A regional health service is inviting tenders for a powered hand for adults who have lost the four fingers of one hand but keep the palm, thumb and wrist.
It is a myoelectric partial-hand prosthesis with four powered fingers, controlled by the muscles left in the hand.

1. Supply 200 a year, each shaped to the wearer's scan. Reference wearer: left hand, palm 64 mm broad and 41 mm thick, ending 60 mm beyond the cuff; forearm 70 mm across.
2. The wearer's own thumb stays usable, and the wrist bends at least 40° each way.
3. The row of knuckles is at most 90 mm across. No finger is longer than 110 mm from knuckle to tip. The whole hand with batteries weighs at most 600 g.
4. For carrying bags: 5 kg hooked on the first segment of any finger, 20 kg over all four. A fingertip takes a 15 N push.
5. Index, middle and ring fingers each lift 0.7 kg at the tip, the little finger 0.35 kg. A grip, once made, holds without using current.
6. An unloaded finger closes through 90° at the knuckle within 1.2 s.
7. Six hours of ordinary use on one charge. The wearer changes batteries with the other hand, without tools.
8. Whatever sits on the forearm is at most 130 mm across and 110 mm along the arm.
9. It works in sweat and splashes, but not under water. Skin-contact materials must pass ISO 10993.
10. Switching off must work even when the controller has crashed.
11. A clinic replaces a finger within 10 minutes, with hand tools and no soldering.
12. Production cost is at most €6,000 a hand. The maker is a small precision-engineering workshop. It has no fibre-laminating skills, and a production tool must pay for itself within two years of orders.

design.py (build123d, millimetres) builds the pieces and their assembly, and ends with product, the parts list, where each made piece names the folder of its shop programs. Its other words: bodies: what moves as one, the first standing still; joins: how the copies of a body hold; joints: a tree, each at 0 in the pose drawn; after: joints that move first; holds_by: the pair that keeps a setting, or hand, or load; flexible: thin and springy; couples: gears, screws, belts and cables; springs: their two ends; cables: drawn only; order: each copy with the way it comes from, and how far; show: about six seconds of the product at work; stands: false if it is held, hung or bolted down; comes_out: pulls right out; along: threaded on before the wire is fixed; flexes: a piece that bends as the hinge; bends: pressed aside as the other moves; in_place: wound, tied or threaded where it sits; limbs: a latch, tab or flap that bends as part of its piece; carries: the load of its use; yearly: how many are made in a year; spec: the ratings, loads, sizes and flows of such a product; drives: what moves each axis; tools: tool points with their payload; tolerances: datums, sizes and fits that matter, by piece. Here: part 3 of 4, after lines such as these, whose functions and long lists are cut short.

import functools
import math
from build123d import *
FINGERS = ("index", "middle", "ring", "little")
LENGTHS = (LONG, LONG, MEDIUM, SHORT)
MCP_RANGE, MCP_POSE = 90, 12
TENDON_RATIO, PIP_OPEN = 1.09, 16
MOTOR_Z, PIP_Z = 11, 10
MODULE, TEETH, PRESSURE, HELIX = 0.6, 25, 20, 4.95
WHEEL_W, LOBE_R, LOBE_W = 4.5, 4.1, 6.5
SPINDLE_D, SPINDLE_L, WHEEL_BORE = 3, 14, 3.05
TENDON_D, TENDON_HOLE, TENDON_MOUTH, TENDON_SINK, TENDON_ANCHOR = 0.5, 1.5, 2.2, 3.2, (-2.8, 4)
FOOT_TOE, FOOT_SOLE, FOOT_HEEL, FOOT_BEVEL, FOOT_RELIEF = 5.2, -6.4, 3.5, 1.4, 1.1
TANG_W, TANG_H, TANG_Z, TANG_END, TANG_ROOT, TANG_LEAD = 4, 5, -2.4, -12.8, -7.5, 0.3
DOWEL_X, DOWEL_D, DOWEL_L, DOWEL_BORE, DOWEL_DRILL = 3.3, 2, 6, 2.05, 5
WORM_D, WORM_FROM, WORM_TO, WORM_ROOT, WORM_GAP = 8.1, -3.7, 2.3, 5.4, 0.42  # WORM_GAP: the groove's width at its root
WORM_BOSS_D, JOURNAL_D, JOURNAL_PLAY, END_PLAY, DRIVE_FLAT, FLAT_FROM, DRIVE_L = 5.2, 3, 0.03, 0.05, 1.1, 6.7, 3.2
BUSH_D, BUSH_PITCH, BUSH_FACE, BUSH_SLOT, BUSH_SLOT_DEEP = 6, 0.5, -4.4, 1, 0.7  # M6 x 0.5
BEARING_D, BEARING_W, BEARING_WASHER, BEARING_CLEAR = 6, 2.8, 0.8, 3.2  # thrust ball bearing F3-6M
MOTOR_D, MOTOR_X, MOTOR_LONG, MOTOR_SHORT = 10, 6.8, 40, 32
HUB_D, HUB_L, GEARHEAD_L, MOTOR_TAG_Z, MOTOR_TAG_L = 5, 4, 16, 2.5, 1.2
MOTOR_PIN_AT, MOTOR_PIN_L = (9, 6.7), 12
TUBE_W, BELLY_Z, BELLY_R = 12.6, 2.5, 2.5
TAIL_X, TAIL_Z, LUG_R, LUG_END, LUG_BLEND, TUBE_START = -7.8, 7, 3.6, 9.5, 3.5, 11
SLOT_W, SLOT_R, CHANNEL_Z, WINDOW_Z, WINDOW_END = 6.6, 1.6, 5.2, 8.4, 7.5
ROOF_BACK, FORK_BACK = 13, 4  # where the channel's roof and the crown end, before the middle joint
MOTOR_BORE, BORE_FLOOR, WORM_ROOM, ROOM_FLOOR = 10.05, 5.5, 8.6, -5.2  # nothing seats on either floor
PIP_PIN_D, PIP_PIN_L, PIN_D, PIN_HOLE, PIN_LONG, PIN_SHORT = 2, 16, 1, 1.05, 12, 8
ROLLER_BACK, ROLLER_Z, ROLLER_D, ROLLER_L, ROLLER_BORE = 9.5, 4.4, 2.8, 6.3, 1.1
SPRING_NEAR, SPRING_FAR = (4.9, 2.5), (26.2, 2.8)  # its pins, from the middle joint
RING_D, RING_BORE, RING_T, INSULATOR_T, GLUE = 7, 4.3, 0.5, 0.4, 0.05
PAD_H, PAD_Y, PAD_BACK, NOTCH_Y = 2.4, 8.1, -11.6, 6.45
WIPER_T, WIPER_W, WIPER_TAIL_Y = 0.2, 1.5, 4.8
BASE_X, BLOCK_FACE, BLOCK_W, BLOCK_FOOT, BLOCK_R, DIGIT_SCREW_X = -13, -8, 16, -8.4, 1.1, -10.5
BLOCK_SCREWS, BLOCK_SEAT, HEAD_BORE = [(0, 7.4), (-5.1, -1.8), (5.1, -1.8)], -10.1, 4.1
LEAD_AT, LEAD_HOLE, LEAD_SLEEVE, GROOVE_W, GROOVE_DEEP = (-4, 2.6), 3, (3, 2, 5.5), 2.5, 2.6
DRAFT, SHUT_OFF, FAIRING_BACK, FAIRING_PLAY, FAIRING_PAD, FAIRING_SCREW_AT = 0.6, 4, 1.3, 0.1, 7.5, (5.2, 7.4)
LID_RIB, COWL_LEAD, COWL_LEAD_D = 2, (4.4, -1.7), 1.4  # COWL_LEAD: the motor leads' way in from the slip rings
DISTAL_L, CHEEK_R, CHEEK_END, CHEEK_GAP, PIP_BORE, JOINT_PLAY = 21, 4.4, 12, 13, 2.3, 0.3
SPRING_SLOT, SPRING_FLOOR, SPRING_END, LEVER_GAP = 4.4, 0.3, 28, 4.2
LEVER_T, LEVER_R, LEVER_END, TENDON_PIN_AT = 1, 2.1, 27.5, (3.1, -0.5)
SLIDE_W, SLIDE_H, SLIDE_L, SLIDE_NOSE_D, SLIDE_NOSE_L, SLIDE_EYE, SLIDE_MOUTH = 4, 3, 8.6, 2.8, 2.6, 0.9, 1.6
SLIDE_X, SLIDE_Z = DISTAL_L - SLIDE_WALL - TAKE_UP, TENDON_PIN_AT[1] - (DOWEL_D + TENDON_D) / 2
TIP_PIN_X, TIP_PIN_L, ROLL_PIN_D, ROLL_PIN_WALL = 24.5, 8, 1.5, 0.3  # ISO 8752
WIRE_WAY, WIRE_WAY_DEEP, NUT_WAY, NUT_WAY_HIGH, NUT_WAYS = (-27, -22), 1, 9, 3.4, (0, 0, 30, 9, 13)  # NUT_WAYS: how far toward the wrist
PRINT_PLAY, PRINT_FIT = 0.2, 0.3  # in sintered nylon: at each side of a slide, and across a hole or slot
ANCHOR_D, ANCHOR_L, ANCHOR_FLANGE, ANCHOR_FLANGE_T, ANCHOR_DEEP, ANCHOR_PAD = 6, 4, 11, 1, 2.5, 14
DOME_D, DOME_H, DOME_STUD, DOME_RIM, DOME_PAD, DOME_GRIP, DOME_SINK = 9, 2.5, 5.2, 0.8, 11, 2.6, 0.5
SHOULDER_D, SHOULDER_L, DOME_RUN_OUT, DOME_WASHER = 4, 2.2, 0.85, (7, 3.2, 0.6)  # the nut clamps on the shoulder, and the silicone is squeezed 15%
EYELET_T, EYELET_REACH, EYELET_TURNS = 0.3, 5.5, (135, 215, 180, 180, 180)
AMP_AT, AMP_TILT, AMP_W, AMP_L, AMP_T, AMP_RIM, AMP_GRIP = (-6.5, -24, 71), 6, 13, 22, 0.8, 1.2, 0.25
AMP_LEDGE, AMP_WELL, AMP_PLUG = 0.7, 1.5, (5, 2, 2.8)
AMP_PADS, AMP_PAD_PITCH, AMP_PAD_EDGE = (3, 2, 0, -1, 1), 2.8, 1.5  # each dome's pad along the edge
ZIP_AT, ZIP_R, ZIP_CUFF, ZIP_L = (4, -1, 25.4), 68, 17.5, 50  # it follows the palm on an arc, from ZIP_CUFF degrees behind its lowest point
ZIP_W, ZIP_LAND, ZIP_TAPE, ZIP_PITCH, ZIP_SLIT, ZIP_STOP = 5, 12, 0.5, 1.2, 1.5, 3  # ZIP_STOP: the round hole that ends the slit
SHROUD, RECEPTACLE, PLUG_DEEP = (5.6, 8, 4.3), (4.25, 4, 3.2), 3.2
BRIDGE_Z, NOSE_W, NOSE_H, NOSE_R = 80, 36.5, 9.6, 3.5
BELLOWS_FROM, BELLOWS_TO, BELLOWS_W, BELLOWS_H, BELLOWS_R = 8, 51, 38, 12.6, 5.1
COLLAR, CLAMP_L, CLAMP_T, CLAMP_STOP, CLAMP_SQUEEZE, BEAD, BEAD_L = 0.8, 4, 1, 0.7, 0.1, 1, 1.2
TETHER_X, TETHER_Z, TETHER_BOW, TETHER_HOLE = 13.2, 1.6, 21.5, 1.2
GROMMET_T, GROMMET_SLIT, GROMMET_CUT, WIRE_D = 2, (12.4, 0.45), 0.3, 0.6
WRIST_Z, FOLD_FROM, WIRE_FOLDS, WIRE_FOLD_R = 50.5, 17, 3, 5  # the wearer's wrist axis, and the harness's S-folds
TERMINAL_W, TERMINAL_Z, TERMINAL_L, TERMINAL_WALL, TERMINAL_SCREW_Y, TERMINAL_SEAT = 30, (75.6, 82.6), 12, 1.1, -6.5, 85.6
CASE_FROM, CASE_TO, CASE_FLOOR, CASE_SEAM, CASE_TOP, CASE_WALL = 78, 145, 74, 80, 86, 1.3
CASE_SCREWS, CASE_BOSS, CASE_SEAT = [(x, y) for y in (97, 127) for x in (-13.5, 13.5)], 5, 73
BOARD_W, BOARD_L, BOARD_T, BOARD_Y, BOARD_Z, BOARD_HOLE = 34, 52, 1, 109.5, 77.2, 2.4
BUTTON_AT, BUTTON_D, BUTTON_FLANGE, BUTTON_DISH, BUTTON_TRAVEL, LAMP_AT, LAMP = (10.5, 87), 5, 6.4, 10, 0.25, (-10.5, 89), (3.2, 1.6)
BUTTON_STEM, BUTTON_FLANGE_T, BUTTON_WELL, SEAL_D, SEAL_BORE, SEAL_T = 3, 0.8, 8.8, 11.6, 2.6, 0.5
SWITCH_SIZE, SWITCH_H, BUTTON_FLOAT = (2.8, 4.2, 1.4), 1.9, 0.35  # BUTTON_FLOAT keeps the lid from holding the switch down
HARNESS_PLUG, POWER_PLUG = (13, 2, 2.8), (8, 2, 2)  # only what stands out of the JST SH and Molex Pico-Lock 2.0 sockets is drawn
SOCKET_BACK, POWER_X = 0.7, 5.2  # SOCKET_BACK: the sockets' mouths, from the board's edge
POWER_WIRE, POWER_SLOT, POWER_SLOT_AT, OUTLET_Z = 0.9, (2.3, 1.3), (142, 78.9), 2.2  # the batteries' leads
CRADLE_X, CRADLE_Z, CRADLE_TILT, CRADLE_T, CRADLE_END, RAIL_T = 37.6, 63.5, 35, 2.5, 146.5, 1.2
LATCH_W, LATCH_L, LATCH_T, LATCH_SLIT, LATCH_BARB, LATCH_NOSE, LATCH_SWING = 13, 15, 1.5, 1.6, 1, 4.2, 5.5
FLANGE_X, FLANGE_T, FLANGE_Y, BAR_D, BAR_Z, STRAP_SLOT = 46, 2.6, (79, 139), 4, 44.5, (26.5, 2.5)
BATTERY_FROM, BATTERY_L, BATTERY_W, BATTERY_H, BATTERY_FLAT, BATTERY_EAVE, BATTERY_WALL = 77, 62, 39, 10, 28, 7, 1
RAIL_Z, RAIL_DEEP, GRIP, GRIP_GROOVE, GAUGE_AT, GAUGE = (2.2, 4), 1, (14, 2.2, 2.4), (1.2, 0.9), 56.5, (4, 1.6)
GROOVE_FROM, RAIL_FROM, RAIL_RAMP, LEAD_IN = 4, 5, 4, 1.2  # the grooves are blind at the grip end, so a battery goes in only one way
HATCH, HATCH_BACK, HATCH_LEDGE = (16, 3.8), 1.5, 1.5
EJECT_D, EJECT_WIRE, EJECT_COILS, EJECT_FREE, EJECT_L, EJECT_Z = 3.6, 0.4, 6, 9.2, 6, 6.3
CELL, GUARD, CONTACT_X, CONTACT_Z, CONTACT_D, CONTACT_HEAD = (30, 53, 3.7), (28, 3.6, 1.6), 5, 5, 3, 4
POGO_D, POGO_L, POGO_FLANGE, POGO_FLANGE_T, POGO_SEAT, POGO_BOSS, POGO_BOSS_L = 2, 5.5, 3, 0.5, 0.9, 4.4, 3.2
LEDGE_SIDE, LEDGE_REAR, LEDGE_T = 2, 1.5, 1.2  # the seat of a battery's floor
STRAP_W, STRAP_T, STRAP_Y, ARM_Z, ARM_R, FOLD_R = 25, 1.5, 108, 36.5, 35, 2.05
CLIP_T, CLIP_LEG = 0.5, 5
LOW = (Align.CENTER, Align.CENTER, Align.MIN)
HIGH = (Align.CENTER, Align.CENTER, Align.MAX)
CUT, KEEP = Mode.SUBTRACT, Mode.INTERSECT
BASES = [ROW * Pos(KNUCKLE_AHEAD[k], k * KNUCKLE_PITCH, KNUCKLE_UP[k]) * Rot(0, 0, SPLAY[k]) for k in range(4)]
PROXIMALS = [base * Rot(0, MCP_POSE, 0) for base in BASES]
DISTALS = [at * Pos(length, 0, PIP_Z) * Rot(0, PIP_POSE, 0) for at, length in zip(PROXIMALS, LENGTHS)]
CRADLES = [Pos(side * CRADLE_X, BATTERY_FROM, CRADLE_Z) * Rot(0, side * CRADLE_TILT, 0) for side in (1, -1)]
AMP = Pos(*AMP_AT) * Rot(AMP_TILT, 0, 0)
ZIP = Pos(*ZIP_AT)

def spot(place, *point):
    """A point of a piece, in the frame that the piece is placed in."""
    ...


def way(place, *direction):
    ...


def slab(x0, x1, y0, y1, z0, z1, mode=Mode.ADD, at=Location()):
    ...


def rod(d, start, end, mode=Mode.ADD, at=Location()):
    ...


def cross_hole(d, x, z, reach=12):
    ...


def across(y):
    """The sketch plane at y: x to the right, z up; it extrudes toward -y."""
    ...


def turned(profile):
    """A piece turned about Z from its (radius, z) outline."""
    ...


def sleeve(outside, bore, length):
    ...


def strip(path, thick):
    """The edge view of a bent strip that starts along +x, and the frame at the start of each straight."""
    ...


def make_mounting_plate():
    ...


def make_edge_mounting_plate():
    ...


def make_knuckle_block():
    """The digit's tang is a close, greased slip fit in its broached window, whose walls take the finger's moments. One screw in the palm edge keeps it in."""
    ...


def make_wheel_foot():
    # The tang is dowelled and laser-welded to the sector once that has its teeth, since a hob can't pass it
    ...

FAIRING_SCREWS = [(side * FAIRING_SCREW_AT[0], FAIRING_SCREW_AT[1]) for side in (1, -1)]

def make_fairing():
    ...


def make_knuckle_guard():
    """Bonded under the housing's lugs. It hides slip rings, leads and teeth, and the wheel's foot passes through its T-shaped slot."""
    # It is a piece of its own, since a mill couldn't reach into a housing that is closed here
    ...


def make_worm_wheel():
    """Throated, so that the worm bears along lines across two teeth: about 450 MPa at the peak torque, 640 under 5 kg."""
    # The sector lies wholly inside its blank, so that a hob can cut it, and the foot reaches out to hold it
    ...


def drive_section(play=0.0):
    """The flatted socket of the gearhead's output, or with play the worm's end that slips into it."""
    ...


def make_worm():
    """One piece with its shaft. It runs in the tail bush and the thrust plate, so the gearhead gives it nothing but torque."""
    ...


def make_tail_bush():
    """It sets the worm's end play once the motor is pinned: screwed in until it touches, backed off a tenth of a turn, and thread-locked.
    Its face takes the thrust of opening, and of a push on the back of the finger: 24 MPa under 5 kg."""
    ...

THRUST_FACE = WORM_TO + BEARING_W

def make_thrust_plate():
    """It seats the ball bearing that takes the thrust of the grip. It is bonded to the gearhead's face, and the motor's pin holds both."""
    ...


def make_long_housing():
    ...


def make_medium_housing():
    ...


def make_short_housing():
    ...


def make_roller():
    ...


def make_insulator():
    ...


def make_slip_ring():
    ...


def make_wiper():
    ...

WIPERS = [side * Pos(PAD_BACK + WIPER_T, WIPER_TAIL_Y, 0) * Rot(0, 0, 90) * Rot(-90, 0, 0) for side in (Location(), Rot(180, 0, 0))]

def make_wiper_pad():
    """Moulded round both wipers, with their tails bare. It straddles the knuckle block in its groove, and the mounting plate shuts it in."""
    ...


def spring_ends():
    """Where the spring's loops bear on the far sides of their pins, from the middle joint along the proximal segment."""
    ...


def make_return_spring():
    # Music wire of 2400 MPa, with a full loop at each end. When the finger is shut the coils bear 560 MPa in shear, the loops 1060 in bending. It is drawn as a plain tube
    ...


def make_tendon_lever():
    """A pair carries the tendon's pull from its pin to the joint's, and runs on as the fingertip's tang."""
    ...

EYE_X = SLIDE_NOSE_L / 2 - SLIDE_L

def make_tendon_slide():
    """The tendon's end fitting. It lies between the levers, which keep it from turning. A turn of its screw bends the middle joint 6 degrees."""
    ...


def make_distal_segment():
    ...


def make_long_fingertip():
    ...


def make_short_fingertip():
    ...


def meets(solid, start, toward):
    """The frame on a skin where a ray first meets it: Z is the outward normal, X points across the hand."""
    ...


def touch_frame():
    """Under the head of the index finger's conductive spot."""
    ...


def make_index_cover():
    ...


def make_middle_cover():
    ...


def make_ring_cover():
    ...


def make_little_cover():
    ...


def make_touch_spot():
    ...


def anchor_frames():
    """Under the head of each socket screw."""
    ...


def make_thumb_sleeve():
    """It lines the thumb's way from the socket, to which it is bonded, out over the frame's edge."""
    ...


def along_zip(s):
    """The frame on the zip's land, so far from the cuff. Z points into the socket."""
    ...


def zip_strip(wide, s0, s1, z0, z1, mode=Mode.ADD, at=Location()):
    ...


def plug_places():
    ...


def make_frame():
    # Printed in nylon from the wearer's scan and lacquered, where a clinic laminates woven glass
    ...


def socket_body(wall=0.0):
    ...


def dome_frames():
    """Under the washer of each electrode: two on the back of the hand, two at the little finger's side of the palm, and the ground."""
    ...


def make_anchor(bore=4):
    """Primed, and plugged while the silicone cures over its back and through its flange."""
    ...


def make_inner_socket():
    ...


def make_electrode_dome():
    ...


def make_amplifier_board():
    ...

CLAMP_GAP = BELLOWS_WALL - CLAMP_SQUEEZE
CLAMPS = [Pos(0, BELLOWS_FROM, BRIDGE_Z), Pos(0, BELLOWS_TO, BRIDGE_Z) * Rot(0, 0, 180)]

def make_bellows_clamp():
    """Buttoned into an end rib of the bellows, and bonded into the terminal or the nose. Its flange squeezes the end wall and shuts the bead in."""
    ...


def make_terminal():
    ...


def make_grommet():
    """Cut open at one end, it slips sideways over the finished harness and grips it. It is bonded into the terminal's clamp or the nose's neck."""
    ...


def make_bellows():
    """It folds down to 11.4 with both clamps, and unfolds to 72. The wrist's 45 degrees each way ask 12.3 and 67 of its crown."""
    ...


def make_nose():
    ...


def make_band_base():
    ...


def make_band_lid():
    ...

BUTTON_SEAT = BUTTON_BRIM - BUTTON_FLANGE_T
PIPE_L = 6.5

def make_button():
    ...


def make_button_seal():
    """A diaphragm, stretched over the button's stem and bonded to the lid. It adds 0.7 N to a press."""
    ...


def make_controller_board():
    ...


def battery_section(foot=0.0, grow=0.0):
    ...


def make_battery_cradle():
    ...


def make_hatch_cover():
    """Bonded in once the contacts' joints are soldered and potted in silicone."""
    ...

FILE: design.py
def make_eject_spring():
    """It stays in the tray, and pushes the battery 3 mm out, onto the barb, when the latch is pressed."""
    return sleeve(EJECT_D, EJECT_D - 2 * EJECT_WIRE, EJECT_L)


def make_battery_case():
    wall, half = BATTERY_WALL, BATTERY_W / 2
    inner = half - RAIL_DEEP - wall
    with BuildPart() as case:
        extrude(across(BATTERY_L) * battery_section(), BATTERY_L, dir=(0, -1, 0))
        fillet([e for face in case.faces().filter_by(Axis.Y) for e in face.edges() if e.center().Z > 1], 1.4)
        with BuildSketch(across(BATTERY_L - wall)):
            add(battery_section(-2 * wall))
            offset(amount=-wall)
            Rectangle(2 * inner, 3 * BATTERY_H, mode=KEEP)
        extrude(amount=BATTERY_L - 2 * wall, mode=CUT)
        # The floor is bonded onto a ledge along both sides and the contact end, so a thumb can't push it onto the cells
        with BuildSketch(Pos(0, BATTERY_L / 2, wall)):
            Rectangle(2 * inner, BATTERY_L - 2 * wall)
            with Locations((0, -LEDGE_REAR)):
                Rectangle(2 * (inner - LEDGE_SIDE), BATTERY_L - 2 * wall, mode=CUT)
        extrude(amount=LEDGE_T)
        with BuildSketch(across(0)):  # the ridge that a fingernail hooks behind
            with Locations((0, BATTERY_EAVE - 1)):
                SlotOverall(GRIP[0], GRIP[2])
        extrude(amount=GRIP[1])
        slab(-half, half, -GRIP_GROOVE[0], 0, BATTERY_EAVE - 1 + GRIP[2] / 2 - GRIP_GROOVE[1], BATTERY_H, CUT)
        with BuildSketch(Plane.XY.offset(BATTERY_H)):
            with Locations((0, GAUGE_AT)):
                SlotOverall(GAUGE[0] + PRINT_FIT, GAUGE[1] + PRINT_FIT)
        extrude(amount=-2 * wall, mode=CUT)
        for side in (1, -1):
            # Each groove flares at the contact end, where the lip under it is chamfered too
            with BuildSketch(Plane.YZ.offset(side * (half - RAIL_DEEP))):
                Polygon((GROOVE_FROM, RAIL_Z[0]), (BATTERY_L - RAIL_RAMP, RAIL_Z[0]), (BATTERY_L, RAIL_Z[0] - LEAD_IN), (BATTERY_L, RAIL_Z[1]), (GROOVE_FROM, RAIL_Z[1]), align=None)
            extrude(amount=2 * side * RAIL_DEEP, mode=CUT)
            with BuildSketch():
                Polygon(*[(side * half, BATTERY_L - RAIL_RAMP), (side * half, BATTERY_L), (side * (half - RAIL_DEEP), BATTERY_L)][::side], align=None)
            extrude(amount=RAIL_Z[0], mode=CUT)
            rod(CONTACT_D + PRINT_FIT, (side * CONTACT_X, BATTERY_L, CONTACT_Z), (side * CONTACT_X, BATTERY_L - wall, CONTACT_Z), CUT)
    return case.part


FLOOR_W, FLOOR_L = BATTERY_W - 2 * (RAIL_DEEP + BATTERY_WALL) - PRINT_FIT, BATTERY_L - 2 * BATTERY_WALL - PRINT_FIT


def make_battery_floor():
    with BuildPart() as floor:
        with BuildSketch():
            RectangleRounded(FLOOR_W, FLOOR_L, 0.5)
        extrude(amount=BATTERY_WALL)
    return floor.part


CONTACT_OUTLINE = [(CONTACT_D / 2 - 0.2, 0), (CONTACT_D / 2, -0.2), (CONTACT_D / 2, -BATTERY_WALL), (CONTACT_HEAD / 2, -BATTERY_WALL), (CONTACT_HEAD / 2, -BATTERY_WALL - 0.6)]


def make_battery_contact():
    return turned([(0, CONTACT_OUTLINE[-1][1]), *CONTACT_OUTLINE[::-1], (0, 0)])


def strap_path():
    """From the sewn end round the right bar, under the arm, round the left bar and back onto the loop, where its hooks hold."""
    span, radii = math.hypot(FLANGE_X, BAR_Z - ARM_Z), ARM_R + STRAP_T + FOLD_R
    leg, climb = math.sqrt(span ** 2 - radii ** 2), math.degrees(math.atan2(BAR_Z - ARM_Z, FLANGE_X) + math.asin(radii / span))
    close, ease = 20, 4  # each end closes onto the loop at this angle
    c, s = math.cos(math.radians(close)), math.sin(math.radians(close))
    slant = (FOLD_R * (1 + c) - (ease + STRAP_T) * (1 - c) - 0.05) / s
    back = leg - slant * c - (FOLD_R + ease + STRAP_T) * s
    return [(12, close, ease), (slant, -180 - close, FOLD_R), (leg, 2 * climb, ARM_R), (leg, -180 - close, FOLD_R), (slant, close, ease),
            (back, -15, ARM_R + STRAP_T + 0.05), (12, 0, 0)], climb


def strap_place():
    """Lays the strap's first leg on the right bar."""
    path, climb = strap_path()
    leg = Pos(FLANGE_X, BAR_Z) * Rot(0, 180, 0) * Rot(0, 0, -climb) * Pos(0, FOLD_R)
    return across(STRAP_Y).location * leg * strip(path, STRAP_T)[1][2].inverse() * Plane.XZ.location.inverse()


def make_strap():
    with BuildPart() as strap:
        extrude(Plane.XZ * strip(strap_path()[0], STRAP_T)[0], STRAP_W / 2, both=True)
    return strap.part


CLIP_PATH = [(CLIP_LEG, 180, STRAP_T / 2 - 0.05), (CLIP_LEG, 0, 0)]


def make_strap_clip():
    with BuildPart() as clip:
        extrude(Plane.XZ * strip(CLIP_PATH, CLIP_T)[0], STRAP_W / 2, both=True)
    return clip.part


# ======== Bought parts
def screw(d, length, head, key=0.0, deep=0.0):
    """head: its outline from the shank up; key and deep: the hexagon socket."""
    with BuildPart() as part:
        add(turned([(0, -length), (d * 0.38, -length), (d / 2, d * 0.12 - length), *head, (0, head[-1][1])]))
        with BuildSketch(Plane.XY.offset(head[-1][1])):
            RegularPolygon(key / 2, 6, major_radius=False)
        extrude(amount=-deep, mode=CUT)
    return part.part


def make_cap_screw(length):  # ISO 4762 M2
    return screw(2, length, [(1, 0), (1.9, 0), (1.9, 1.8), (1.75, 2)], 1.5, 1.1)


def make_digit_screw():  # ISO 10642 M2 x 8
    return screw(2, 8, [(1, -1.24), (2.24, 0)], 1.3, 0.9)


def make_button_screw(length):  # ISO 7380 M4
    with BuildPart() as part:
        add(screw(4, length, [(2, 0), (3.8, 0), (3.8, 2.2)], 2.5, 1.3))
        with BuildSketch(Plane.XZ):
            with BuildLine():
                ThreePointArc((3.8, 0.33), (2.9, 1.45), (1.55, 2.2))
                Polyline((1.55, 2.2), (1.55, 3), (5, 3), (5, 0.33), (3.8, 0.33))
            make_face()
        revolve(axis=Axis.Z, mode=CUT)
    return part.part


def make_case_screw():  # pan head for plastics, 2.2 x 9.5
    return screw(2.2, 9.5, [(1.1, 0), (2.1, 0), (2.1, 1.06), (1.4, 1.83)], 1.5, 1)


def make_pin(d, length):  # ISO 2338, ISO 8734
    c = d / 10
    return turned([(0, 0), (d / 2 - c, 0), (d / 2, c), (d / 2, length - c), (d / 2 - c, length), (0, length)])


def make_spring_pin(length):  # ISO 8752
    with BuildPart() as pin:
        add(make_pin(ROLL_PIN_D, length))
        rod(ROLL_PIN_D - 2 * ROLL_PIN_WALL, (0, 0, 0), (0, 0, length), CUT)
        slab(0, ROLL_PIN_D, -0.09, 0.09, 0, length, CUT)
    return pin.part


def make_gearmotor(length):
    with BuildPart() as motor:
        rod(MOTOR_D, (0, 0, 0), (0, 0, length))
        chamfer(motor.edges().filter_by(GeomType.CIRCLE), 0.3)
        with Locations((0, 0, GEARHEAD_L)):
            Torus(MOTOR_D / 2, 0.2, mode=CUT)
        rod(HUB_D + 0.04, (0, 0, 0), (0, 0, HUB_L), CUT)
        cross_hole(ROLL_PIN_D, MOTOR_Z - MOTOR_PIN_AT[1], MOTOR_PIN_AT[0] - MOTOR_X)  # through the gearhead's solid front flange, for the pin that takes thrust and torque
        with Locations((MOTOR_TAG_Z, 0, length), (-MOTOR_TAG_Z, 0, length)):
            Box(0.3, 1, MOTOR_TAG_L, align=LOW)
    return motor.part


def make_gearmotor_shaft():
    with BuildPart() as shaft:
        rod(HUB_D, (0, 0, 0.2), (0, 0, HUB_L))
        extrude(drive_section(), HUB_L, dir=(0, 0, 1), mode=CUT)
    return shaft.part


def make_bearing_washer(bore):
    """One washer of the thrust bearing, with half of the ball cage."""
    out, cage, half = BEARING_D / 2, BEARING_CLEAR / 2 + 0.1, BEARING_W / 2
    return turned([(bore / 2, 0), (out, 0), (out, BEARING_WASHER), (out - 0.2, BEARING_WASHER), (out - 0.2, half), (cage, half), (cage, BEARING_WASHER), (bore / 2, BEARING_WASHER)])


def make_eyelet():
    with BuildPart() as eyelet:
        with BuildSketch():
            Circle(2.75)
            with Locations((EYELET_REACH / 2, 0)):
                SlotOverall(EYELET_REACH, 2)
            Circle(1.6, mode=CUT)
        extrude(amount=EYELET_T)
    return eyelet.part


def make_thin_nut():  # ISO 4035 M3
    with BuildPart() as nut:
        with BuildSketch():
            RegularPolygon(2.75, 6, major_radius=False)
            Circle(1.5, mode=CUT)
        extrude(amount=1.5)
    return nut.part


def make_zip():
    with BuildPart() as closure:
        zip_strip(ZIP_LAND, 0, ZIP_L, -ZIP_TAPE, 0)
        with Locations(*[along_zip(ZIP_L - 2 - k * ZIP_PITCH) * Pos((-1) ** k * 0.6, 0, -ZIP_TAPE / 2) for k in range(int((ZIP_L - 8) / ZIP_PITCH))]):
            Box(ZIP_W - 2, 0.9, 1.25, align=HIGH)
        # The slider, and its pull
        slab(-ZIP_W / 2, ZIP_W / 2, -3, 3, -2.4, -ZIP_TAPE / 2, at=along_zip(3.2))
        slab(-ZIP_W / 2 + 0.5, ZIP_W / 2 - 0.5, -9, 1, -3.1, -2.4, at=along_zip(3.2))
    return closure.part


def make_plug(wide, long, high):
    """A keyed plug body along y, standing on z = 0."""
    with BuildPart() as plug:
        slab(-wide / 2, wide / 2, 0, long, 0, high)
        slab(-0.5, 0.5, 0, long, high - 0.3, high, CUT)
    return plug.part


def make_shroud():
    (wide, long, high), (mouth_w, _, mouth_h) = SHROUD, RECEPTACLE
    with BuildPart() as shroud:
        slab(-wide / 2, wide / 2, 0, long, -high / 2, high / 2)
        add(Pos(0, long - PLUG_DEEP, -mouth_h / 2) * make_plug(mouth_w, PLUG_DEEP, mouth_h), mode=CUT)
    return shroud.part


def make_block(size, radius):
    with BuildPart() as part:
        Box(*size, align=LOW)
        fillet(part.edges().filter_by(Axis.Y), radius)
    return part.part


def make_switch():
    with BuildPart() as switch:
        Box(*SWITCH_SIZE, align=LOW)
        rod(1.7, (0, 0, 0.7 - BUTTON_TRAVEL), (0, 0, SWITCH_H), CUT)
    return switch.part


def make_light_pipe(size, length):
    with BuildPart() as pipe:
        with BuildSketch():
            SlotOverall(*size)
        extrude(amount=-length)
    return pipe.part


def make_spring_contact():
    """Its free plunger stands 1.4 out of the tray's wall, and has 1.8 of stroke. A latched battery presses it in by 1, give or take 0.6, and meets the wall before it bottoms."""
    front, barrel, flange, cup = POGO_SEAT - POGO_FLANGE_T, POGO_D / 2, POGO_FLANGE / 2, POGO_L - 1
    return turned([(0, -PRINT_PLAY), (0.5, -PRINT_PLAY), (0.5, front), (flange, front), (flange, POGO_SEAT), (barrel, POGO_SEAT), (barrel, cup), (0.5, cup), (0.5, POGO_L), (0, POGO_L)])


# ======== Places
ALONG_X, ALONG_Y = Rot(0, 90, 0), Rot(-90, 0, 0)  # lay a piece's z along x or y
WORM_PHASE = Rot(0, 0, MCP_POSE * TEETH)
SIDES = (Location(), Rot(180, 0, 0))
BATTERY_REAR = BATTERY_L - BATTERY_WALL
AMP_PLUG_Y, GROMMET_YS = SOCKET_BACK - AMP_L / 2 - AMP_PLUG[1], (BELLOWS_FROM + CLAMP_GAP + CLAMP_T - GROMMET_T, CASE_FROM)
HARNESS_Y, POWER_Y = BOARD_Y - BOARD_L / 2 + SOCKET_BACK - HARNESS_PLUG[1], BOARD_Y + BOARD_L / 2 - SOCKET_BACK


def on_axis(x):
    return [at * Pos(x, 0, MOTOR_Z) * ALONG_X for at in PROXIMALS]


def crosswise(length):
    return Pos(0, -length / 2, 0) * ALONG_Y


def near_pip(x, z):
    return [at * Pos(length + x, 0, z) for at, length in zip(PROXIMALS, LENGTHS)]


if __name__ == "__main__":
    plate, block, fairing, cowl = make_mounting_plate(), make_knuckle_block(), make_fairing(), make_knuckle_guard()
    wheel, foot, worm, long_housing = make_worm_wheel(), make_wheel_foot(), make_worm(), make_long_housing()
    distal, long_tip, short_tip, spring, roller = make_distal_segment(), make_long_fingertip(), make_short_fingertip(), make_return_spring(), make_roller()
    insulator, slip_ring, wiper, wiper_pad = make_insulator(), make_slip_ring(), make_wiper(), make_wiper_pad()
    gearmotor, shaft, motor_pin = make_gearmotor(MOTOR_LONG), make_gearmotor_shaft(), make_spring_pin(MOTOR_PIN_L)
    tail_bush, thrust_plate, shaft_washer, housing_washer = make_tail_bush(), make_thrust_plate(), make_bearing_washer(JOURNAL_D), make_bearing_washer(BEARING_CLEAR)
    block_screw, fairing_screw, digit_screw, button_screw, case_screw = make_cap_screw(6), make_cap_screw(4), make_digit_screw(), make_button_screw(6), make_case_screw()
    spindle, pip_pin, dowel = make_pin(SPINDLE_D, SPINDLE_L), make_pin(PIP_PIN_D, PIP_PIN_L), make_pin(DOWEL_D, DOWEL_L)
    long_pin, short_pin, tip_pin, lever = make_pin(PIN_D, PIN_LONG), make_pin(PIN_D, PIN_SHORT), make_spring_pin(TIP_PIN_L), make_tendon_lever()
    anchor, dome, dome_washer, eyelet, nut = make_anchor(), make_electrode_dome(), sleeve(*DOME_WASHER), make_eyelet(), make_thin_nut()
    shroud, receptacle, power_plug, pogo = make_shroud(), make_plug(*RECEPTACLE), make_plug(*POWER_PLUG), make_spring_contact()
    case, floor, cell, guard, contact = make_battery_case(), make_battery_floor(), make_block(CELL, 1.5), make_block(GUARD, 0.2), make_battery_contact()
    lens, hatch, eject = make_light_pipe(GAUGE, BATTERY_H - GUARD[2] - BATTERY_WALL - 0.5), make_hatch_cover(), make_eject_spring()
    grommet, lead_sleeve, slide, tendon_screw, clamp = make_grommet(), sleeve(*LEAD_SLEEVE), make_tendon_slide(), make_cap_screw(8), make_bellows_clamp()
    hook, far_hook = spring_ends()
    strap_end = strap_place() * Plane.XZ.location * strip(strap_path()[0], STRAP_T)[1][-1] * Plane.XZ.location.inverse() * Pos(strap_path()[0][-1][0], 0, 0)
    assembly = Compound(children=[
        Location() * make_frame(),  # Frame-1
        Location() * make_inner_socket(),  # Inner socket-1
        ZIP * make_zip(),  # Zip-1
        Location() * make_thumb_sleeve(),  # Thumb sleeve-1
        *[at * Pos(0, 0, -ANCHOR_DEEP) * anchor for at in anchor_frames()],  # Anchor
        *[at * button_screw for at in anchor_frames()],  # Frame screw
        Pos(0, TERMINAL_SCREW_Y, TERMINAL_SEAT) * make_button_screw(8),  # Terminal screw-1
        *[at * Pos(0, 0, -SHOULDER_L) * dome for at in dome_frames()],  # Electrode dome
        *[at * dome_washer for at in dome_frames()],  # Electrode washer
        *[at * Pos(0, 0, DOME_WASHER[2]) * Rot(0, 0, turn) * eyelet for at, turn in zip(dome_frames(), EYELET_TURNS)],  # Electrode eyelet
        *[at * Pos(0, 0, DOME_WASHER[2] + EYELET_T) * nut for at in dome_frames()],  # Electrode nut
        AMP * make_amplifier_board(),  # Amplifier board-1
        AMP * Pos(0, AMP_PLUG_Y, AMP_T) * make_plug(*AMP_PLUG),  # Electrode plug-1
        *[at * plate for at in BASES[:3]],  # Mounting plate
        BASES[3] * make_edge_mounting_plate(),  # Edge mounting plate-1
        *[at * Pos(BASE_X - LEAD_SLEEVE[2], *LEAD_AT) * ALONG_X * lead_sleeve for at in BASES],  # Lead sleeve
        *[at * block for at in BASES],  # Knuckle block
        *[at * Pos(BLOCK_SEAT, y, z) * ALONG_X * block_screw for at in BASES for y, z in BLOCK_SCREWS],  # Block screw
        *[at * shroud for at in plug_places()],  # Digit plug
        *[at * Pos(0, SHROUD[1] - PLUG_DEEP, -RECEPTACLE[2] / 2) * receptacle for at in plug_places()],  # Harness socket
        *[at * Pos(0, 0, LEAD_AT[1]) * wiper_pad for at in BASES],  # Wiper pad
        *[at * Pos(0, 0, LEAD_AT[1]) * side * wiper for at in BASES for side in WIPERS],  # Contact wiper
        *[at * wheel for at in BASES],  # Worm wheel
        *[at * foot for at in BASES],  # Wheel foot
        *[at * Pos(DOWEL_X, 0, FOOT_SOLE) * dowel for at in BASES],  # Digit dowel
        *[at * Pos(DIGIT_SCREW_X, 0, BLOCK_FOOT) * SIDES[1] * digit_screw for at in BASES],  # Digit screw
        *[at * fairing for at in BASES],  # Fairing
        *[at * Pos(BASE_X + FAIRING_BACK, y, z) * ALONG_X * fairing_screw for at in BASES for y, z in FAIRING_SCREWS],  # Fairing screw
        *[at * cowl for at in PROXIMALS],  # Knuckle guard
        *[at * long_housing for at in PROXIMALS[:2]],  # Long finger housing
        PROXIMALS[2] * make_medium_housing(),  # Medium finger housing-1
        PROXIMALS[3] * make_short_housing(),  # Short finger housing-1
        *[at * crosswise(SPINDLE_L) * spindle for at in PROXIMALS],  # Knuckle spindle
        *[at * side * Pos(0, TUBE_W / 2, 0) * ALONG_Y * insulator for at in PROXIMALS for side in SIDES],  # Insulator
        *[at * side * Pos(0, TUBE_W / 2 + INSULATOR_T, 0) * ALONG_Y * slip_ring for at in PROXIMALS for side in SIDES],  # Slip ring
        *[at * gearmotor for at in on_axis(MOTOR_X)[:3]],  # Gearmotor
        on_axis(MOTOR_X)[3] * make_gearmotor(MOTOR_SHORT),  # Small gearmotor-1
        *[at * WORM_PHASE * shaft for at in on_axis(MOTOR_X)[:3]],  # Gearmotor shaft
        on_axis(MOTOR_X)[3] * WORM_PHASE * shaft,  # Small gearmotor shaft-1
        *[at * WORM_PHASE * worm for at in on_axis(0)],  # Worm
        *[at * tail_bush for at in on_axis(0)],  # Tail bush
        *[at * thrust_plate for at in on_axis(0)],  # Thrust plate

        *[at * shaft_washer for at in on_axis(WORM_TO)],  # Bearing shaft washer
        *[at * SIDES[1] * housing_washer for at in on_axis(THRUST_FACE)],  # Bearing housing washer
        *[at * Pos(MOTOR_PIN_AT[0], 0, MOTOR_PIN_AT[1]) * crosswise(MOTOR_PIN_L) * Rot(0, 0, 90) * motor_pin for at in PROXIMALS],  # Motor pin
        *[at * crosswise(ROLLER_L) * roller for at in near_pip(-ROLLER_BACK, ROLLER_Z)],  # Tendon roller
        *[at * crosswise(PIN_LONG) * long_pin for at in near_pip(-ROLLER_BACK, ROLLER_Z)],  # Roller pin
        *[at * crosswise(PIP_PIN_L) * pip_pin for at in near_pip(0, PIP_Z)],  # Joint pin
        *[at * crosswise(PIN_LONG) * long_pin for at in near_pip(SPRING_NEAR[0], PIP_Z + SPRING_NEAR[1])],  # Near hook pin
        *[at * Plane(hook, z_dir=far_hook - hook).location * spring for at in near_pip(0, PIP_Z)],  # Return spring
        *[at * distal for at in DISTALS],  # Distal segment
        *[at * Pos(SPRING_FAR[0], 0, SPRING_FAR[1]) * crosswise(PIN_SHORT) * short_pin for at in DISTALS],  # Far hook pin
        *[at * across(y).location * lever for at in DISTALS for y in (LEVER_GAP / 2 + LEVER_T, -LEVER_GAP / 2)],  # Tendon lever
        *[at * Pos(TENDON_PIN_AT[0], 0, TENDON_PIN_AT[1]) * crosswise(DOWEL_L) * dowel for at in DISTALS],  # Tendon pin
        *[at * Pos(SLIDE_X, 0, SLIDE_Z) * slide for at in DISTALS],  # Tendon slide
        *[at * Pos(DISTAL_L, 0, SLIDE_Z) * ALONG_X * tendon_screw for at in DISTALS],  # Tendon screw
        *[at * Pos(TIP_PIN_X, 0, 0) * crosswise(TIP_PIN_L) * tip_pin for at in DISTALS],  # Tip pin
        *[at * long_tip for at in DISTALS[:2]],  # Long fingertip
        *[at * short_tip for at in DISTALS[2:]],  # Short fingertip
        near_pip(0, PIP_Z)[0] * make_index_cover(),  # Index finger cover-1
        near_pip(0, PIP_Z)[1] * make_middle_cover(),  # Middle finger cover-1
        near_pip(0, PIP_Z)[2] * make_ring_cover(),  # Ring finger cover-1
        near_pip(0, PIP_Z)[3] * make_little_cover(),  # Little finger cover-1
        near_pip(0, PIP_Z)[0] * touch_frame() * make_touch_spot(),  # Touch spot-1
        Location() * make_terminal(),  # Socket terminal-1
        Pos(0, TERMINAL_SCREW_Y, TERMINAL_Z[1]) * turned([(2, 0), (2, -5), (2.5, -5), (2.5, 0)]),  # Terminal insert-1
        Location() * make_bellows(),  # Bellows-1
        *[at * clamp for at in CLAMPS],  # Bellows clamp
        *[Pos(0, y, BRIDGE_Z) * ALONG_Y * grommet for y in GROMMET_YS],  # Cable grommet
        Location() * make_nose(),  # Band nose-1
        Location() * make_band_base(),  # Band base-1
        Location() * make_band_lid(),  # Band lid-1
        *[Pos(x, y, CASE_SEAT) * SIDES[1] * case_screw for x, y in CASE_SCREWS],  # Band screw
        Pos(0, BOARD_Y, BOARD_Z) * make_controller_board(),  # Controller board-1
        Pos(*BUTTON_AT, BOARD_Z + BOARD_T) * make_switch(),  # Power switch-1
        Pos(*BUTTON_AT, BOARD_Z + BOARD_T + SWITCH_H - 1.2) * make_pin(1.6, 1.2),  # Switch stem-1
        Pos(*BUTTON_AT, CASE_TOP) * make_button(),  # Power button-1
        Pos(*BUTTON_AT, CASE_TOP + BUTTON_SEAT - SEAL_T) * make_button_seal(),  # Button seal-1
        Pos(*LAMP_AT, CASE_TOP) * make_light_pipe(LAMP, PIPE_L),  # Light pipe-1
        Pos(0, HARNESS_Y, BOARD_Z + BOARD_T) * make_plug(*HARNESS_PLUG),  # Harness plug-1
        *[Pos(side * POWER_X, POWER_Y, BOARD_Z + BOARD_T) * power_plug for side in (1, -1)],  # Battery plug
        Location() * make_battery_cradle(),  # Battery cradle-1
        *[at * Pos(side * CONTACT_X, BATTERY_L + PRINT_PLAY, CONTACT_Z) * ALONG_Y * pogo for at in CRADLES for side in (1, -1)],  # Pogo pin
        *[at * Pos(0, BATTERY_L + PRINT_PLAY + HATCH_BACK + HATCH[1] / 2, -CRADLE_T) * hatch for at in CRADLES],  # Hatch cover
        *[at * Pos(0, BATTERY_L, EJECT_Z) * ALONG_Y * eject for at in CRADLES],  # Eject spring
        *[at * case for at in CRADLES],  # Battery case
        *[at * Pos(0, BATTERY_L / 2, 0) * floor for at in CRADLES],  # Battery floor
        *[at * Pos(0, BATTERY_WALL + 0.5 + CELL[1] / 2, BATTERY_WALL + k * CELL[2]) * cell for at in CRADLES for k in range(2)],  # Cell
        *[at * Pos(0, GAUGE_AT, BATTERY_WALL) * guard for at in CRADLES],  # Protection module
        *[at * Pos(side * CONTACT_X, BATTERY_L, CONTACT_Z) * ALONG_Y * contact for at in CRADLES for side in (1, -1)],  # Battery contact
        *[at * Pos(0, GAUGE_AT, BATTERY_H) * lens for at in CRADLES],  # Gauge light pipe
        strap_place() * make_strap(),  # Strap-1
        strap_end * Pos(-CLIP_LEG, 0, 0.05 - CLIP_T) * make_strap_clip(),  # Strap clip-1
    ])


# ======== The product
HOUSINGS = ("Long finger housing-1", "Long finger housing-2", "Medium finger housing-1", "Short finger housing-1")
PLATES = ("Mounting plate-1", "Mounting plate-2", "Mounting plate-3", "Edge mounting plate-1")
MOTORS = ("Gearmotor-1", "Gearmotor-2", "Gearmotor-3", "Small gearmotor-1")
SHAFTS = tuple(name.replace("-", " shaft-") for name in MOTORS)
TIPS = ("Long fingertip-1", "Long fingertip-2", "Short fingertip-1", "Short fingertip-2")
COVERS = tuple(f"{name.title()} finger cover-1" for name in FINGERS)
HANDS = ("right", "left")
MCP_OPEN, MCP_SHUT = -MCP_POSE, MCP_RANGE - MCP_POSE
LARGE_MOTOR = "planetary gear motor 10 mm, 64:1, brushed 4.5 V 1.5 W with suppressor, 360 rpm at 7.4 V, 0.13 N m, hollow D output and pin groove to order"
SMALL_MOTOR = "planetary gear motor 10 mm, 64:1, brushed 4.5 V 0.75 W with suppressor, 360 rpm at 7.4 V, 0.07 N m, hollow D output and pin groove to order"
GLOSS, GREY, PALE, SKIN = "#151517 plastic", "#6d6c6d plastic", "#d9d9d4 plastic", "#363636 rubber"


def made(name, material, finish, **more):
    return {name: {"folder": name.lower().replace(" finger ", " ").replace(" ", "_"), "material": material, "finish": finish, **more}}


def bought(names, what, material, finish, grams):
    return {name: {"bought": what, "material": material, "finish": finish, "grams": g} for name, g in zip(names, grams)}


def hard_pins(names, d, length):
    grams = round(math.pi / 4 * d * d * length * 0.0077, 2)
    return bought(names, f"hardened dowel pin {d} m6 x {length}, martensitic stainless, ISO 8734", "hardened stainless steel 420", "ground steel", [grams] * len(names))


def thread(d, pitch, start, end, male=False):
    return {"male": male, "d": d, "pitch": pitch, "from": start, "to": end}


def copies(name, k, each=1):
    """The copies of a piece that belong to finger or battery k."""
    return [f"{name}-{k * each + i + 1}" for i in range(each)]


def put(names, place, *direction, travel=30):
    return {"put": names if isinstance(names, list) else [names], "from": way(place, *direction), "travel": travel}


def cable(d, colour, *runs):
    """Each run: body, frame, and points in that frame with their directions."""
    return {"d": d, "finish": f"{colour} plastic",
            "through": [[body, spot(at, *p[:3]), way(at, *Vector(*p[3:]).normalized())] for body, at, points in runs for p in points]}


def round_about(x, y, z, r, angle, sense, drift=0.0):
    """A cord's point and direction where it lies on a cylinder along y."""
    c, s = math.cos(math.radians(angle)), math.sin(math.radians(angle))
    return x + r * c, y, z + r * s, -sense * s, drift, sense * c


def finger_bodies(k):
    name, n = FINGERS[k], k + 1
    return {f"{name} proximal": [HOUSINGS[k], MOTORS[k], *copies("Insulator", k, 2), *copies("Slip ring", k, 2),
                                 *(f"{piece}-{n}" for piece in ("Knuckle spindle", "Tail bush", "Thrust plate", "Bearing housing washer", "Motor pin",
                                                                "Tendon roller", "Roller pin", "Joint pin", "Near hook pin", "Knuckle guard"))],
            f"{name} worm": [SHAFTS[k], f"Worm-{n}", f"Bearing shaft washer-{n}"],
            f"{name} distal": [TIPS[k], COVERS[k], *copies("Tendon lever", k, 2), *["Touch spot-1"][k:],
                               *(f"{piece}-{n}" for piece in ("Distal segment", "Far hook pin", "Tendon pin", "Tendon slide", "Tendon screw", "Tip pin", "Return spring"))]}


def finger_joints(k):
    name, at, axis = FINGERS[k], PROXIMALS[k], way(BASES[k], 0, 1, 0)
    return [{"name": f"{name} knuckle", "type": "hinge", "on": "hand", "moves": f"{name} proximal", "at": spot(at, 0, 0, 0), "axis": axis, "range": [MCP_OPEN, MCP_SHUT]},
            {"name": f"{name} worm", "type": "hinge", "on": f"{name} proximal", "moves": f"{name} worm", "at": spot(at, 0, 0, MOTOR_Z), "axis": way(at, 1, 0, 0)},
            {"name": f"{name} middle joint", "type": "hinge", "on": f"{name} proximal", "moves": f"{name} distal", "at": spot(DISTALS[k], 0, 0, 0), "axis": axis,
             "range": [MCP_OPEN * TENDON_RATIO, MCP_SHUT * TENDON_RATIO], "flexes": COVERS[k]}]


def finger_joins(k):
    n, housing = k + 1, HOUSINGS[k]
    return [[PLATES[k], "Frame-1", "glue"], [f"Knuckle guard-{n}", housing, "glue"], [f"Digit plug-{n}", "Frame-1", "snap"],
            *([f"{piece}-{n}", housing, "press"] for piece in ("Knuckle spindle", "Joint pin", "Motor pin")), [f"Thrust plate-{n}", MOTORS[k], "glue"],
            [f"Tail bush-{n}", housing, "glue"],  # anaerobic thread lock: it holds about 1 N m, where the worm drags 0.07
            *([f"{piece}-{n}", housing, "glue"] for piece in ("Roller pin", "Near hook pin")),
            [f"Digit dowel-{n}", f"Worm wheel-{n}", "press"], [f"Wheel foot-{n}", f"Worm wheel-{n}", "weld"], [f"Far hook pin-{n}", TIPS[k], "glue"],
            *(join for lever in copies("Tendon lever", k, 2) for join in ([lever, f"Distal segment-{n}", "glue"], [f"Tendon pin-{n}", lever, "press"], [f"Tip pin-{n}", lever, "press"])),
            *(join for i in (2 * n - 1, 2 * n) for join in ([f"Insulator-{i}", housing, "glue"], [f"Slip ring-{i}", f"Insulator-{i}", "glue"],
                                                           [f"Contact wiper-{i}", f"Wiper pad-{n}", "overmould"])),
            [COVERS[k], TIPS[k], "press"]]  # moulded to size, stretched on and held by the knob of the tip and the bulge of the joint


def finger_order(k):
    name, n, base, at, far = FINGERS[k], k + 1, BASES[k], PROXIMALS[k], DISTALS[k]
    both = lambda piece, place: [put(copy, place, 0, side, 0) for copy, side in zip(copies(piece, k, 2), (1, -1))]
    # The motor comes out again once its pin is driven through. The tendon is closed through wheel and slide on a bench jig. It drops into the open channel,
    # and the slide is passed once round the tendon pin. Last, with the knuckle open, the screw sets the middle joint's angle
    return [{"group": f"{name} drive", "steps": [{"put": [f"Worm-{n}"]}, put([f"Bearing shaft washer-{n}", f"Bearing housing washer-{n}"], at, 1, 0, 0),
                                                 put(f"Thrust plate-{n}", at, 1, 0, 0), put([MOTORS[k], SHAFTS[k]], at, 1, 0, 0)]},
            {"group": f"{name} levers", "steps": [{"put": [f"Tendon pin-{n}"]}, *both("Tendon lever", far)]},
            {"group": f"{name} end", "steps": [{"put": [f"Distal segment-{n}"]}, put(f"@{name} levers", far, -1, 0, 0, travel=40), put(f"Tendon slide-{n}", far, 0, 0, 1),
                                               put(f"Tendon screw-{n}", far, 1, 0, 0), put(TIPS[k], far, 1, 0, 0), put(f"Tip pin-{n}", far, 0, 1, 0)]},
            {"group": f"{name} wheel", "steps": [{"put": [f"Worm wheel-{n}"]}, put(f"Digit dowel-{n}", base, 0, 0, -1), put(f"Wheel foot-{n}", base, 0, 0, -1)]},
            {"group": f"{name} digit", "steps": [
                {"put": [HOUSINGS[k]]}, put(f"@{name} drive", at, 1, 0, 0, travel=70), put(f"Motor pin-{n}", at, 0, 1, 0), put(f"Tail bush-{n}", at, -1, 0, 0),
                put(f"@{name} wheel", at, 0, 0, -1), put(f"Knuckle spindle-{n}", at, 0, 1, 0), *both("Insulator", at), *both("Slip ring", at),
                put(f"Tendon roller-{n}", at, 0, 0, -1), put([f"Roller pin-{n}", f"Near hook pin-{n}"], at, 0, 1, 0),
                put(f"@{name} end", far, 1, 0, 0), put(f"Joint pin-{n}", at, 0, 1, 0), put(f"Far hook pin-{n}", at, 0, 1, 0), put(f"Return spring-{n}", far, 0.12, 0, 1),
                put(f"Knuckle guard-{n}", at, 0, 0, -1)]},
            {"group": f"{name} wipers", "steps": [{"put": copies("Contact wiper", k, 2)}, {"put": [f"Wiper pad-{n}"], "in_place": "poured"}]},  # injected round the wipers
            {"group": f"{name} block", "steps": [{"put": [f"Knuckle block-{n}"]}, put(f"@{name} wipers", base, -1, 0, 0)]},
            put(f"@{name} block", base, 1, 0, 0), put(copies("Block screw", k, 3), base, 1, 0, 0), put(f"Fairing-{n}", base, 1, 0, 0),
            {"put": copies("Fairing screw", k, 2), "path": [way(base, 16, 0, 0), way(base, 10, 0, -20)]},
            {"put": [f"@{name} digit"], "path": [way(base, BLOCK_FACE - BASE_X + 0.5, 0, 0), way(at, 120, 0, 0)]},  # the digit goes in and out through the fairing's mouth
            put(f"Digit screw-{n}", base, 0, 0, -1)]


def finger_cables(k):
    name, length, base, at = FINGERS[k], LENGTHS[k], BASES[k], PROXIMALS[k]
    roller, lobe, strand, end = length - ROLLER_BACK, LOBE_R + TENDON_D / 2, (WHEEL_W + TENDON_D) / 2 + 0.1, MOTOR_X + (MOTOR_SHORT if k == 3 else MOTOR_LONG)
    (hole_y, hole_z), groove = LEAD_AT, PAD_BACK - 0.3
    (pin_x, pin_z), turn, under, wall = TENDON_PIN_AT, (DOWEL_D + TENDON_D) / 2, (ROLLER_D + TENDON_D) / 2, SLOT_W / 2 - 0.27
    inward = (STRAND_Y[0] - strand) / roller
    for side, colour in ((1, "red"), (-1, "black")):
        # One strand of the tendon, a loop of heat-set braided UHMWPE that breaks at 450 N. It carries 45 N at most under the payload, and 96 N under 15 N at the tip.
        # It runs from the wheel over its lobe, under the roller and once round the pin to the slide's eye. Its bights, and its knot, potted in the wheel, are left out
        yield cable(TENDON_D, "white", ("hand", base, [(TENDON_ANCHOR[0], side * WHEEL_W / 2, TENDON_ANCHOR[1], 1, side * 0.6, 0.2), round_about(0, side * strand, 0, lobe, 100, -1)]),
                    (f"{name} proximal", at, [round_about(0, side * strand, 0, lobe, 88, -1, side * inward),
                                              *(round_about(roller, side * STRAND_Y[0], ROLLER_Z, under, a, 1, side * inward) for a in (268, 289))]),
                    (f"{name} distal", DISTALS[k], [*(round_about(pin_x, side * y, pin_z, turn, a, 1) for y, a in zip(STRAND_Y, (318, 45, 120, 195, 270))),
                                                    (SLIDE_X + EYE_X, side * (SLIDE_NOSE_D + TENDON_D) / 2, SLIDE_Z, 1, 0, 0)]))
        # From the slip ring through the guard and up the channel's wall, outside the tendon; bonded along its corner; over the roller and round the motor's end to its tag
        yield cable(0.5, colour, (f"{name} proximal", at, [
            (RING_D / 2 - 0.2, side * (TUBE_W / 2 + 0.6), -0.6, 1, 0, -0.6), *((COWL_LEAD[0], side * y, COWL_LEAD[1], 0, -side, 0) for y in (TUBE_W / 2, wall + 0.6)),
            (COWL_LEAD[0] + 1, side * wall, COWL_LEAD[1] + 0.8, 1, 0, 1), (8.6, side * wall, BELLY_Z + 0.5, 1, 0, 1),
            *((x, side * wall, CHANNEL_Z - 0.3, 1, 0, 0) for x in (13, length - ROOF_BACK + 0.6)), (roller, side * wall, 6.4, 1, 0, 0.1), (end, side * wall, 6.6, 1, 0, 0.3),
            (end + MOTOR_TAG_L, side * 0.6, MOTOR_Z + side * MOTOR_TAG_Z, 0, -side, 0.5)]))
        # From the wiper's tail along the block's groove, through the plate and the seat, and over the cup to the plug
        aside, plug, pole = side * WIRE_D / 2, plug_places()[k], side * 0.6
        yield cable(0.5, colour, ("hand", base, [(groove, side * (WIPER_TAIL_Y + 0.9), hole_z, -0.1, -side, 0), (BASE_X - 0.6, hole_y + aside, hole_z, -1, 0, 0),
                                                 (BASE_X - LEAD_SLEEVE[2], hole_y + aside, hole_z, -1, 0, 0)]),
                    ("hand", Pos(aside, aside, 0), LEAD_WAYS[k]), ("hand", plug, [(pole, 0, 0, 0, 1, 0)]))
        # From the plug's mate to the controller; the two wires of a motor are twisted, and drawn side by side
        yield cable(WIRE_D, colour, ("hand", plug, [(pole, SHROUD[1] - PLUG_DEEP + RECEPTACLE[1], 0, 0, 1, 0)]), *over_wrist(HARNESS_X[k] + aside, HARNESS_PINS[k][side < 0]))


STRAND_Y = (1.6, 1.4, 1.2, 1, 0.9)  # each strand winds inward round the tendon pin
# The fingers' leads between cup and shell, up to the hump
LEAD_WAYS = [[(-13, -54, 44, -0.3, 1.2, 1), (-12, -42, 69, 0, 0.4, 1), (-12, -38, 76, 0, 1, 1)],
             [(8, -56, 40, 0, 0.8, 1), (4, -49, 53, -0.4, 0.5, 1), (-5, -38, 76, -0.2, 0.9, 1)],
             [(20, -48, 37, -1.2, 0.4, 1), (16, -46, 46, 0.6, -0.2, 1), (14, -44, 59, -0.5, 0.2, 1), (4, -38, 76, -0.7, 0.8, 1)],
             [(40, -39, 24, -0.4, 0.6, 1), (32, -37, 45, -0.4, -0.1, 1), (25, -39, 58, -0.6, -0.1, 1), (12, -38, 76, -0.8, 0.6, 1)]]
HARNESS_X, HARNESS_PINS, ELECTRODE_X, ELECTRODE_PIN = (-9.5, -6.5, 6.5, 9.5), ((1, 2), (4, 3), (9, 10), (12, 11)), -12, 5  # in the terminal, and the pins at the controller: each motor's red wire, on its bridge's leg A, then its black one


def over_wrist(x, pin):
    """Through the terminal and, between the grommets, in S-folds three wires wide and four high. They hold 43 mm of slack; bending the wrist 45 degrees takes 23."""
    pin_x, column, z, r = pin - 6.5, ((pin - 1) // 4 - 1) * WIRE_D, BRIDGE_Z + ((pin - 1) % 4 - 1.5) * WIRE_D, WIRE_FOLD_R
    folds = [(column, FOLD_FROM, z, 0, 1, 0)]
    for k in range(WIRE_FOLDS + 1):
        out, y = (-1) ** k, FOLD_FROM + (2 * k + 1) * r
        folds += [(out * r * side, y - out * column, z, out, 0, 0) for side in (-1, 1)[k == 0:2 - (k == WIRE_FOLDS)]]
        folds.append((2 * out * r * (k < WIRE_FOLDS) + column, y + r, z, 0, 1, 0))
    points = [(x, -TERMINAL_L, BRIDGE_Z - 0.8, 0, 1, 0), (x, -2, BRIDGE_Z - 0.8, 0, 1, 0), *((pin_x, GROMMET_YS[0] + y, BRIDGE_Z, 0, 1, 0) for y in (0, GROMMET_T)),
              *folds, *((pin_x, GROMMET_YS[1] + y, BRIDGE_Z, 0, 1, 0) for y in (0, GROMMET_T)), (pin_x, HARNESS_Y, BRIDGE_Z - 0.2, 0, 1, 0)]
    wrist = (BELLOWS_FROM + BELLOWS_TO) / 2
    return ("hand", Location(), [p for p in points if p[1] < wrist]), ("band", Location(), [p for p in points if p[1] > wrist])


def tethers():
    """Two cords of the tendon's braid, knotted and potted behind the clamps. They come taut at 65 of the bellows' length, before its folds or the harness do."""
    middle, face = (BELLOWS_TO - BELLOWS_FROM) / 2, CLAMP_GAP + CLAMP_T
    for side in (1, -1):
        x = side * TETHER_X
        yield cable(TENDON_D, "white", ("hand", CLAMPS[0], [(x, -CLAMP_L, 0, 0, 1, 0), (x, face, 0, 0, 1, 0), (x - side * 4, face + 5, side * TETHER_Z, -side, 0.6, 0),
                                                            (x - side * TETHER_BOW, middle, side * TETHER_Z, 0, 1, 0)]),
                    ("band", CLAMPS[1], [(side * 4 - x, face + 5, side * TETHER_Z, -side, -0.6, 0), (-x, face, 0, 0, -1, 0), (-x, -CLAMP_L, 0, 0, -1, 0)]))


def electrode_cables():
    # 3.3 V, the two signals, ground. The signals run in micro-coaxial wires, screened to ground. The lead's bight lets it be plugged in with the socket at the frame's mouth
    for k, colour in enumerate(("red", "white", "blue", "black")):
        aside, high = (k - 1.5) * WIRE_D, AMP_T + AMP_PLUG[2] / 2
        yield cable(WIRE_D, colour, ("hand", AMP, [(1.5 - k, AMP_PLUG_Y, high, 0, -1, 0), (-4.5, AMP_PLUG_Y - 4 + aside, high + 0.6, -1, 0, 0), (aside - 9, AMP_PLUG_Y + 1, high + 1.4, 0, 1, 0.1)]),
                    ("hand", Location(), [(ELECTRODE_X - 3.5 + aside, -23, 75.5, 0, 1, 0.2)]), *over_wrist(ELECTRODE_X + aside, ELECTRODE_PIN + k))
    # The far domes' wires lie on the silicone, in the cup's groove
    centre, groove = (5, sum(WIRE_WAY) / 2, WRIST_Z), []
    for angle in (120, 105, 90, 70, 50, 35):
        at = meets(socket_body(), spot(Pos(*centre) * Rot(0, angle, 0), 0, 0, 50), centre) * Pos(0, 0, WIRE_WAY_DEEP / 2)
        groove.append(at)
    for at, turn, first, pad in zip(dome_frames(), EYELET_TURNS, (6, 6, 0, 0, 3), AMP_PADS):
        yield cable(WIRE_D, "black" if pad == AMP_PADS[-1] else "red", ("hand", at * Rot(0, 0, turn), [(EYELET_REACH - 1, 0, 1.2, 1, 0, 0)]),
                    *(("hand", on, [(0, pad * WIRE_D, 0, -1, 0, 0)]) for on in groove[first:]),
                    ("hand", AMP, [(AMP_W / 2 - AMP_PAD_EDGE, pad * AMP_PAD_PITCH, AMP_T + 0.4, -1, 0, -0.2)]))


def battery_cables(k):
    at, out, body = CRADLES[k], 1 - 2 * k, f"{HANDS[k]} battery"
    tail, top = BATTERY_L + PRINT_PLAY + POGO_L, BATTERY_WALL + GUARD[2]
    for side, colour in ((1, "red"), (-1, "black")):
        y = POWER_SLOT_AT[0] + side * out * POWER_WIRE / 2
        yield cable(POWER_WIRE, colour, ("band", at, [(side * CONTACT_X, tail - 0.4, CONTACT_Z - 0.6, -out * 0.6, 0, -1),
                                                      *((x, y - BATTERY_FROM, OUTLET_Z, -out, 0, 0) for x in (side * CONTACT_X - out * 7, -out * (BATTERY_W / 2 + 1)))]),
                    ("band", Location(), [(out * 19, y - 0.4, POWER_SLOT_AT[1], -out, -0.3, 0.3), (out * (POWER_X + 3.6) + side, y - 1.2, BRIDGE_Z - 0.8, -out, -0.2, 0),
                                          (out * POWER_X + side, POWER_Y + POWER_PLUG[1], BOARD_Z + BOARD_T + POWER_PLUG[2] / 2, 0, -1, 0)]))
        # In the pack, the links and the cells' tabs are nickel strips 3 wide, drawn as wires
        yield cable(0.6, colour, (body, at, [(side * CONTACT_X, GAUGE_AT + 1, top, 0, 0, 1), (side * CONTACT_X, BATTERY_REAR - 0.6, CONTACT_Z + 0.4, 0, 1, 0)]))
        for level in range(2):
            x, height = side * (9 + 3 * level), BATTERY_WALL + CELL[2] * (level / 2 + 0.9)
            yield cable(0.4, colour, (body, at, [(x, BATTERY_WALL + 0.5 + CELL[1], height, 0, 1, 0), (x, BATTERY_WALL + 0.5 + CELL[1] + height - top, top, 0, 0, -1)]))


def battery_copies(k):
    return [*(f"{piece}-{k + 1}" for piece in ("Battery case", "Battery floor", "Protection module", "Gauge light pipe")), *copies("Cell", k, 2), *copies("Battery contact", k, 2)]


def battery_joins(k):
    case, floor, guard, lens, lower, upper, *contacts = battery_copies(k)
    return [[floor, case, "glue"], [lens, case, "glue"], [guard, floor, "glue"], [lower, floor, "glue"], [upper, lower, "glue"], *([c, case, "glue"] for c in contacts),
            *([piece, "Battery cradle-1", "glue"] for piece in (*copies("Pogo pin", k, 2), f"Hatch cover-{k + 1}", f"Eject spring-{k + 1}"))]  # the spring by its end coil


def battery_order(k):
    (case, floor, guard, lens, lower, upper, *contacts), at, name = battery_copies(k), CRADLES[k], HANDS[k]
    return [{"group": f"{name} cells", "steps": [{"put": [floor]}, *(put(copy, at, 0, 0, 1) for copy in (guard, lower, upper))]},
            {"group": f"{name} pack", "steps": [{"put": [case]}, {"put": contacts, "path": [way(at, 0, -3, 0), way(at, 0, 0, -20)]}, put(lens, at, 0, 0, 1), put(f"@{name} cells", at, 0, 0, -1)]},
            put(f"@{name} pack", at, 0, -1, 0, travel=BATTERY_L + 5)]


def latch(k):
    at = CRADLES[k]
    xs, ys, zs = zip(*(spot(at, side * (LATCH_W / 2 + 0.05), y, z) for side in (1, -1) for y in (-LATCH_NOSE - 0.5, LATCH_L) for z in (-LATCH_T - 0.05, LATCH_BARB + 0.05)))
    return {"name": f"{HANDS[k]} latch", "of": "Battery cradle-1", "box": [[pick(xs), pick(ys), pick(zs)] for pick in (min, max)],
            "at": spot(at, 0, LATCH_L, -LATCH_T / 2), "axis": way(at, 1, 0, 0), "range": [0, LATCH_SWING]}


def tang_fit(play, tolerance, *seat):
    """The tolerances of the tang or its window: the roof from the floor, and one cheek from the other."""
    x, half, floor = BLOCK_FACE - 1, (TANG_W - play) / 2, TANG_Z - TANG_H / 2
    return {"datums": [*seat, [x, 0, floor], [x, half, TANG_Z]],
            "features": [{"at": at, "place": tolerance} for at in ([x, 0, floor + TANG_H - play], [x, -half, TANG_Z])]}


WORLD = Location()

TAIL_THREAD = thread(BUSH_D, BUSH_PITCH, (TAIL_X, 0, MOTOR_Z), (ROOM_FLOOR, 0, MOTOR_Z))
product = {
    "name": "Myoelectric partial-hand prosthesis with four powered fingers",
    "yearly": 200,
    "pieces": {
        **made("Frame", "PA12", "#221f1b plastic"),
        **made("Inner socket", "silicone", "#403d3b rubber"),
        **made("Thumb sleeve", "silicone", "#403d3b rubber"),
        **made("Anchor", "stainless steel 303", "stainless steel"),
        **made("Electrode dome", "stainless steel 316", "gold", threads=[thread(3, 0.5, (0, 0, SHOULDER_L + DOME_RUN_OUT), (0, 0, DOME_STUD), True)]),
        **made("Amplifier board", "FR4", "green plastic"),
        **made("Mounting plate", "stainless steel 304", "stainless steel"),
        **made("Edge mounting plate", "stainless steel 304", "stainless steel"),
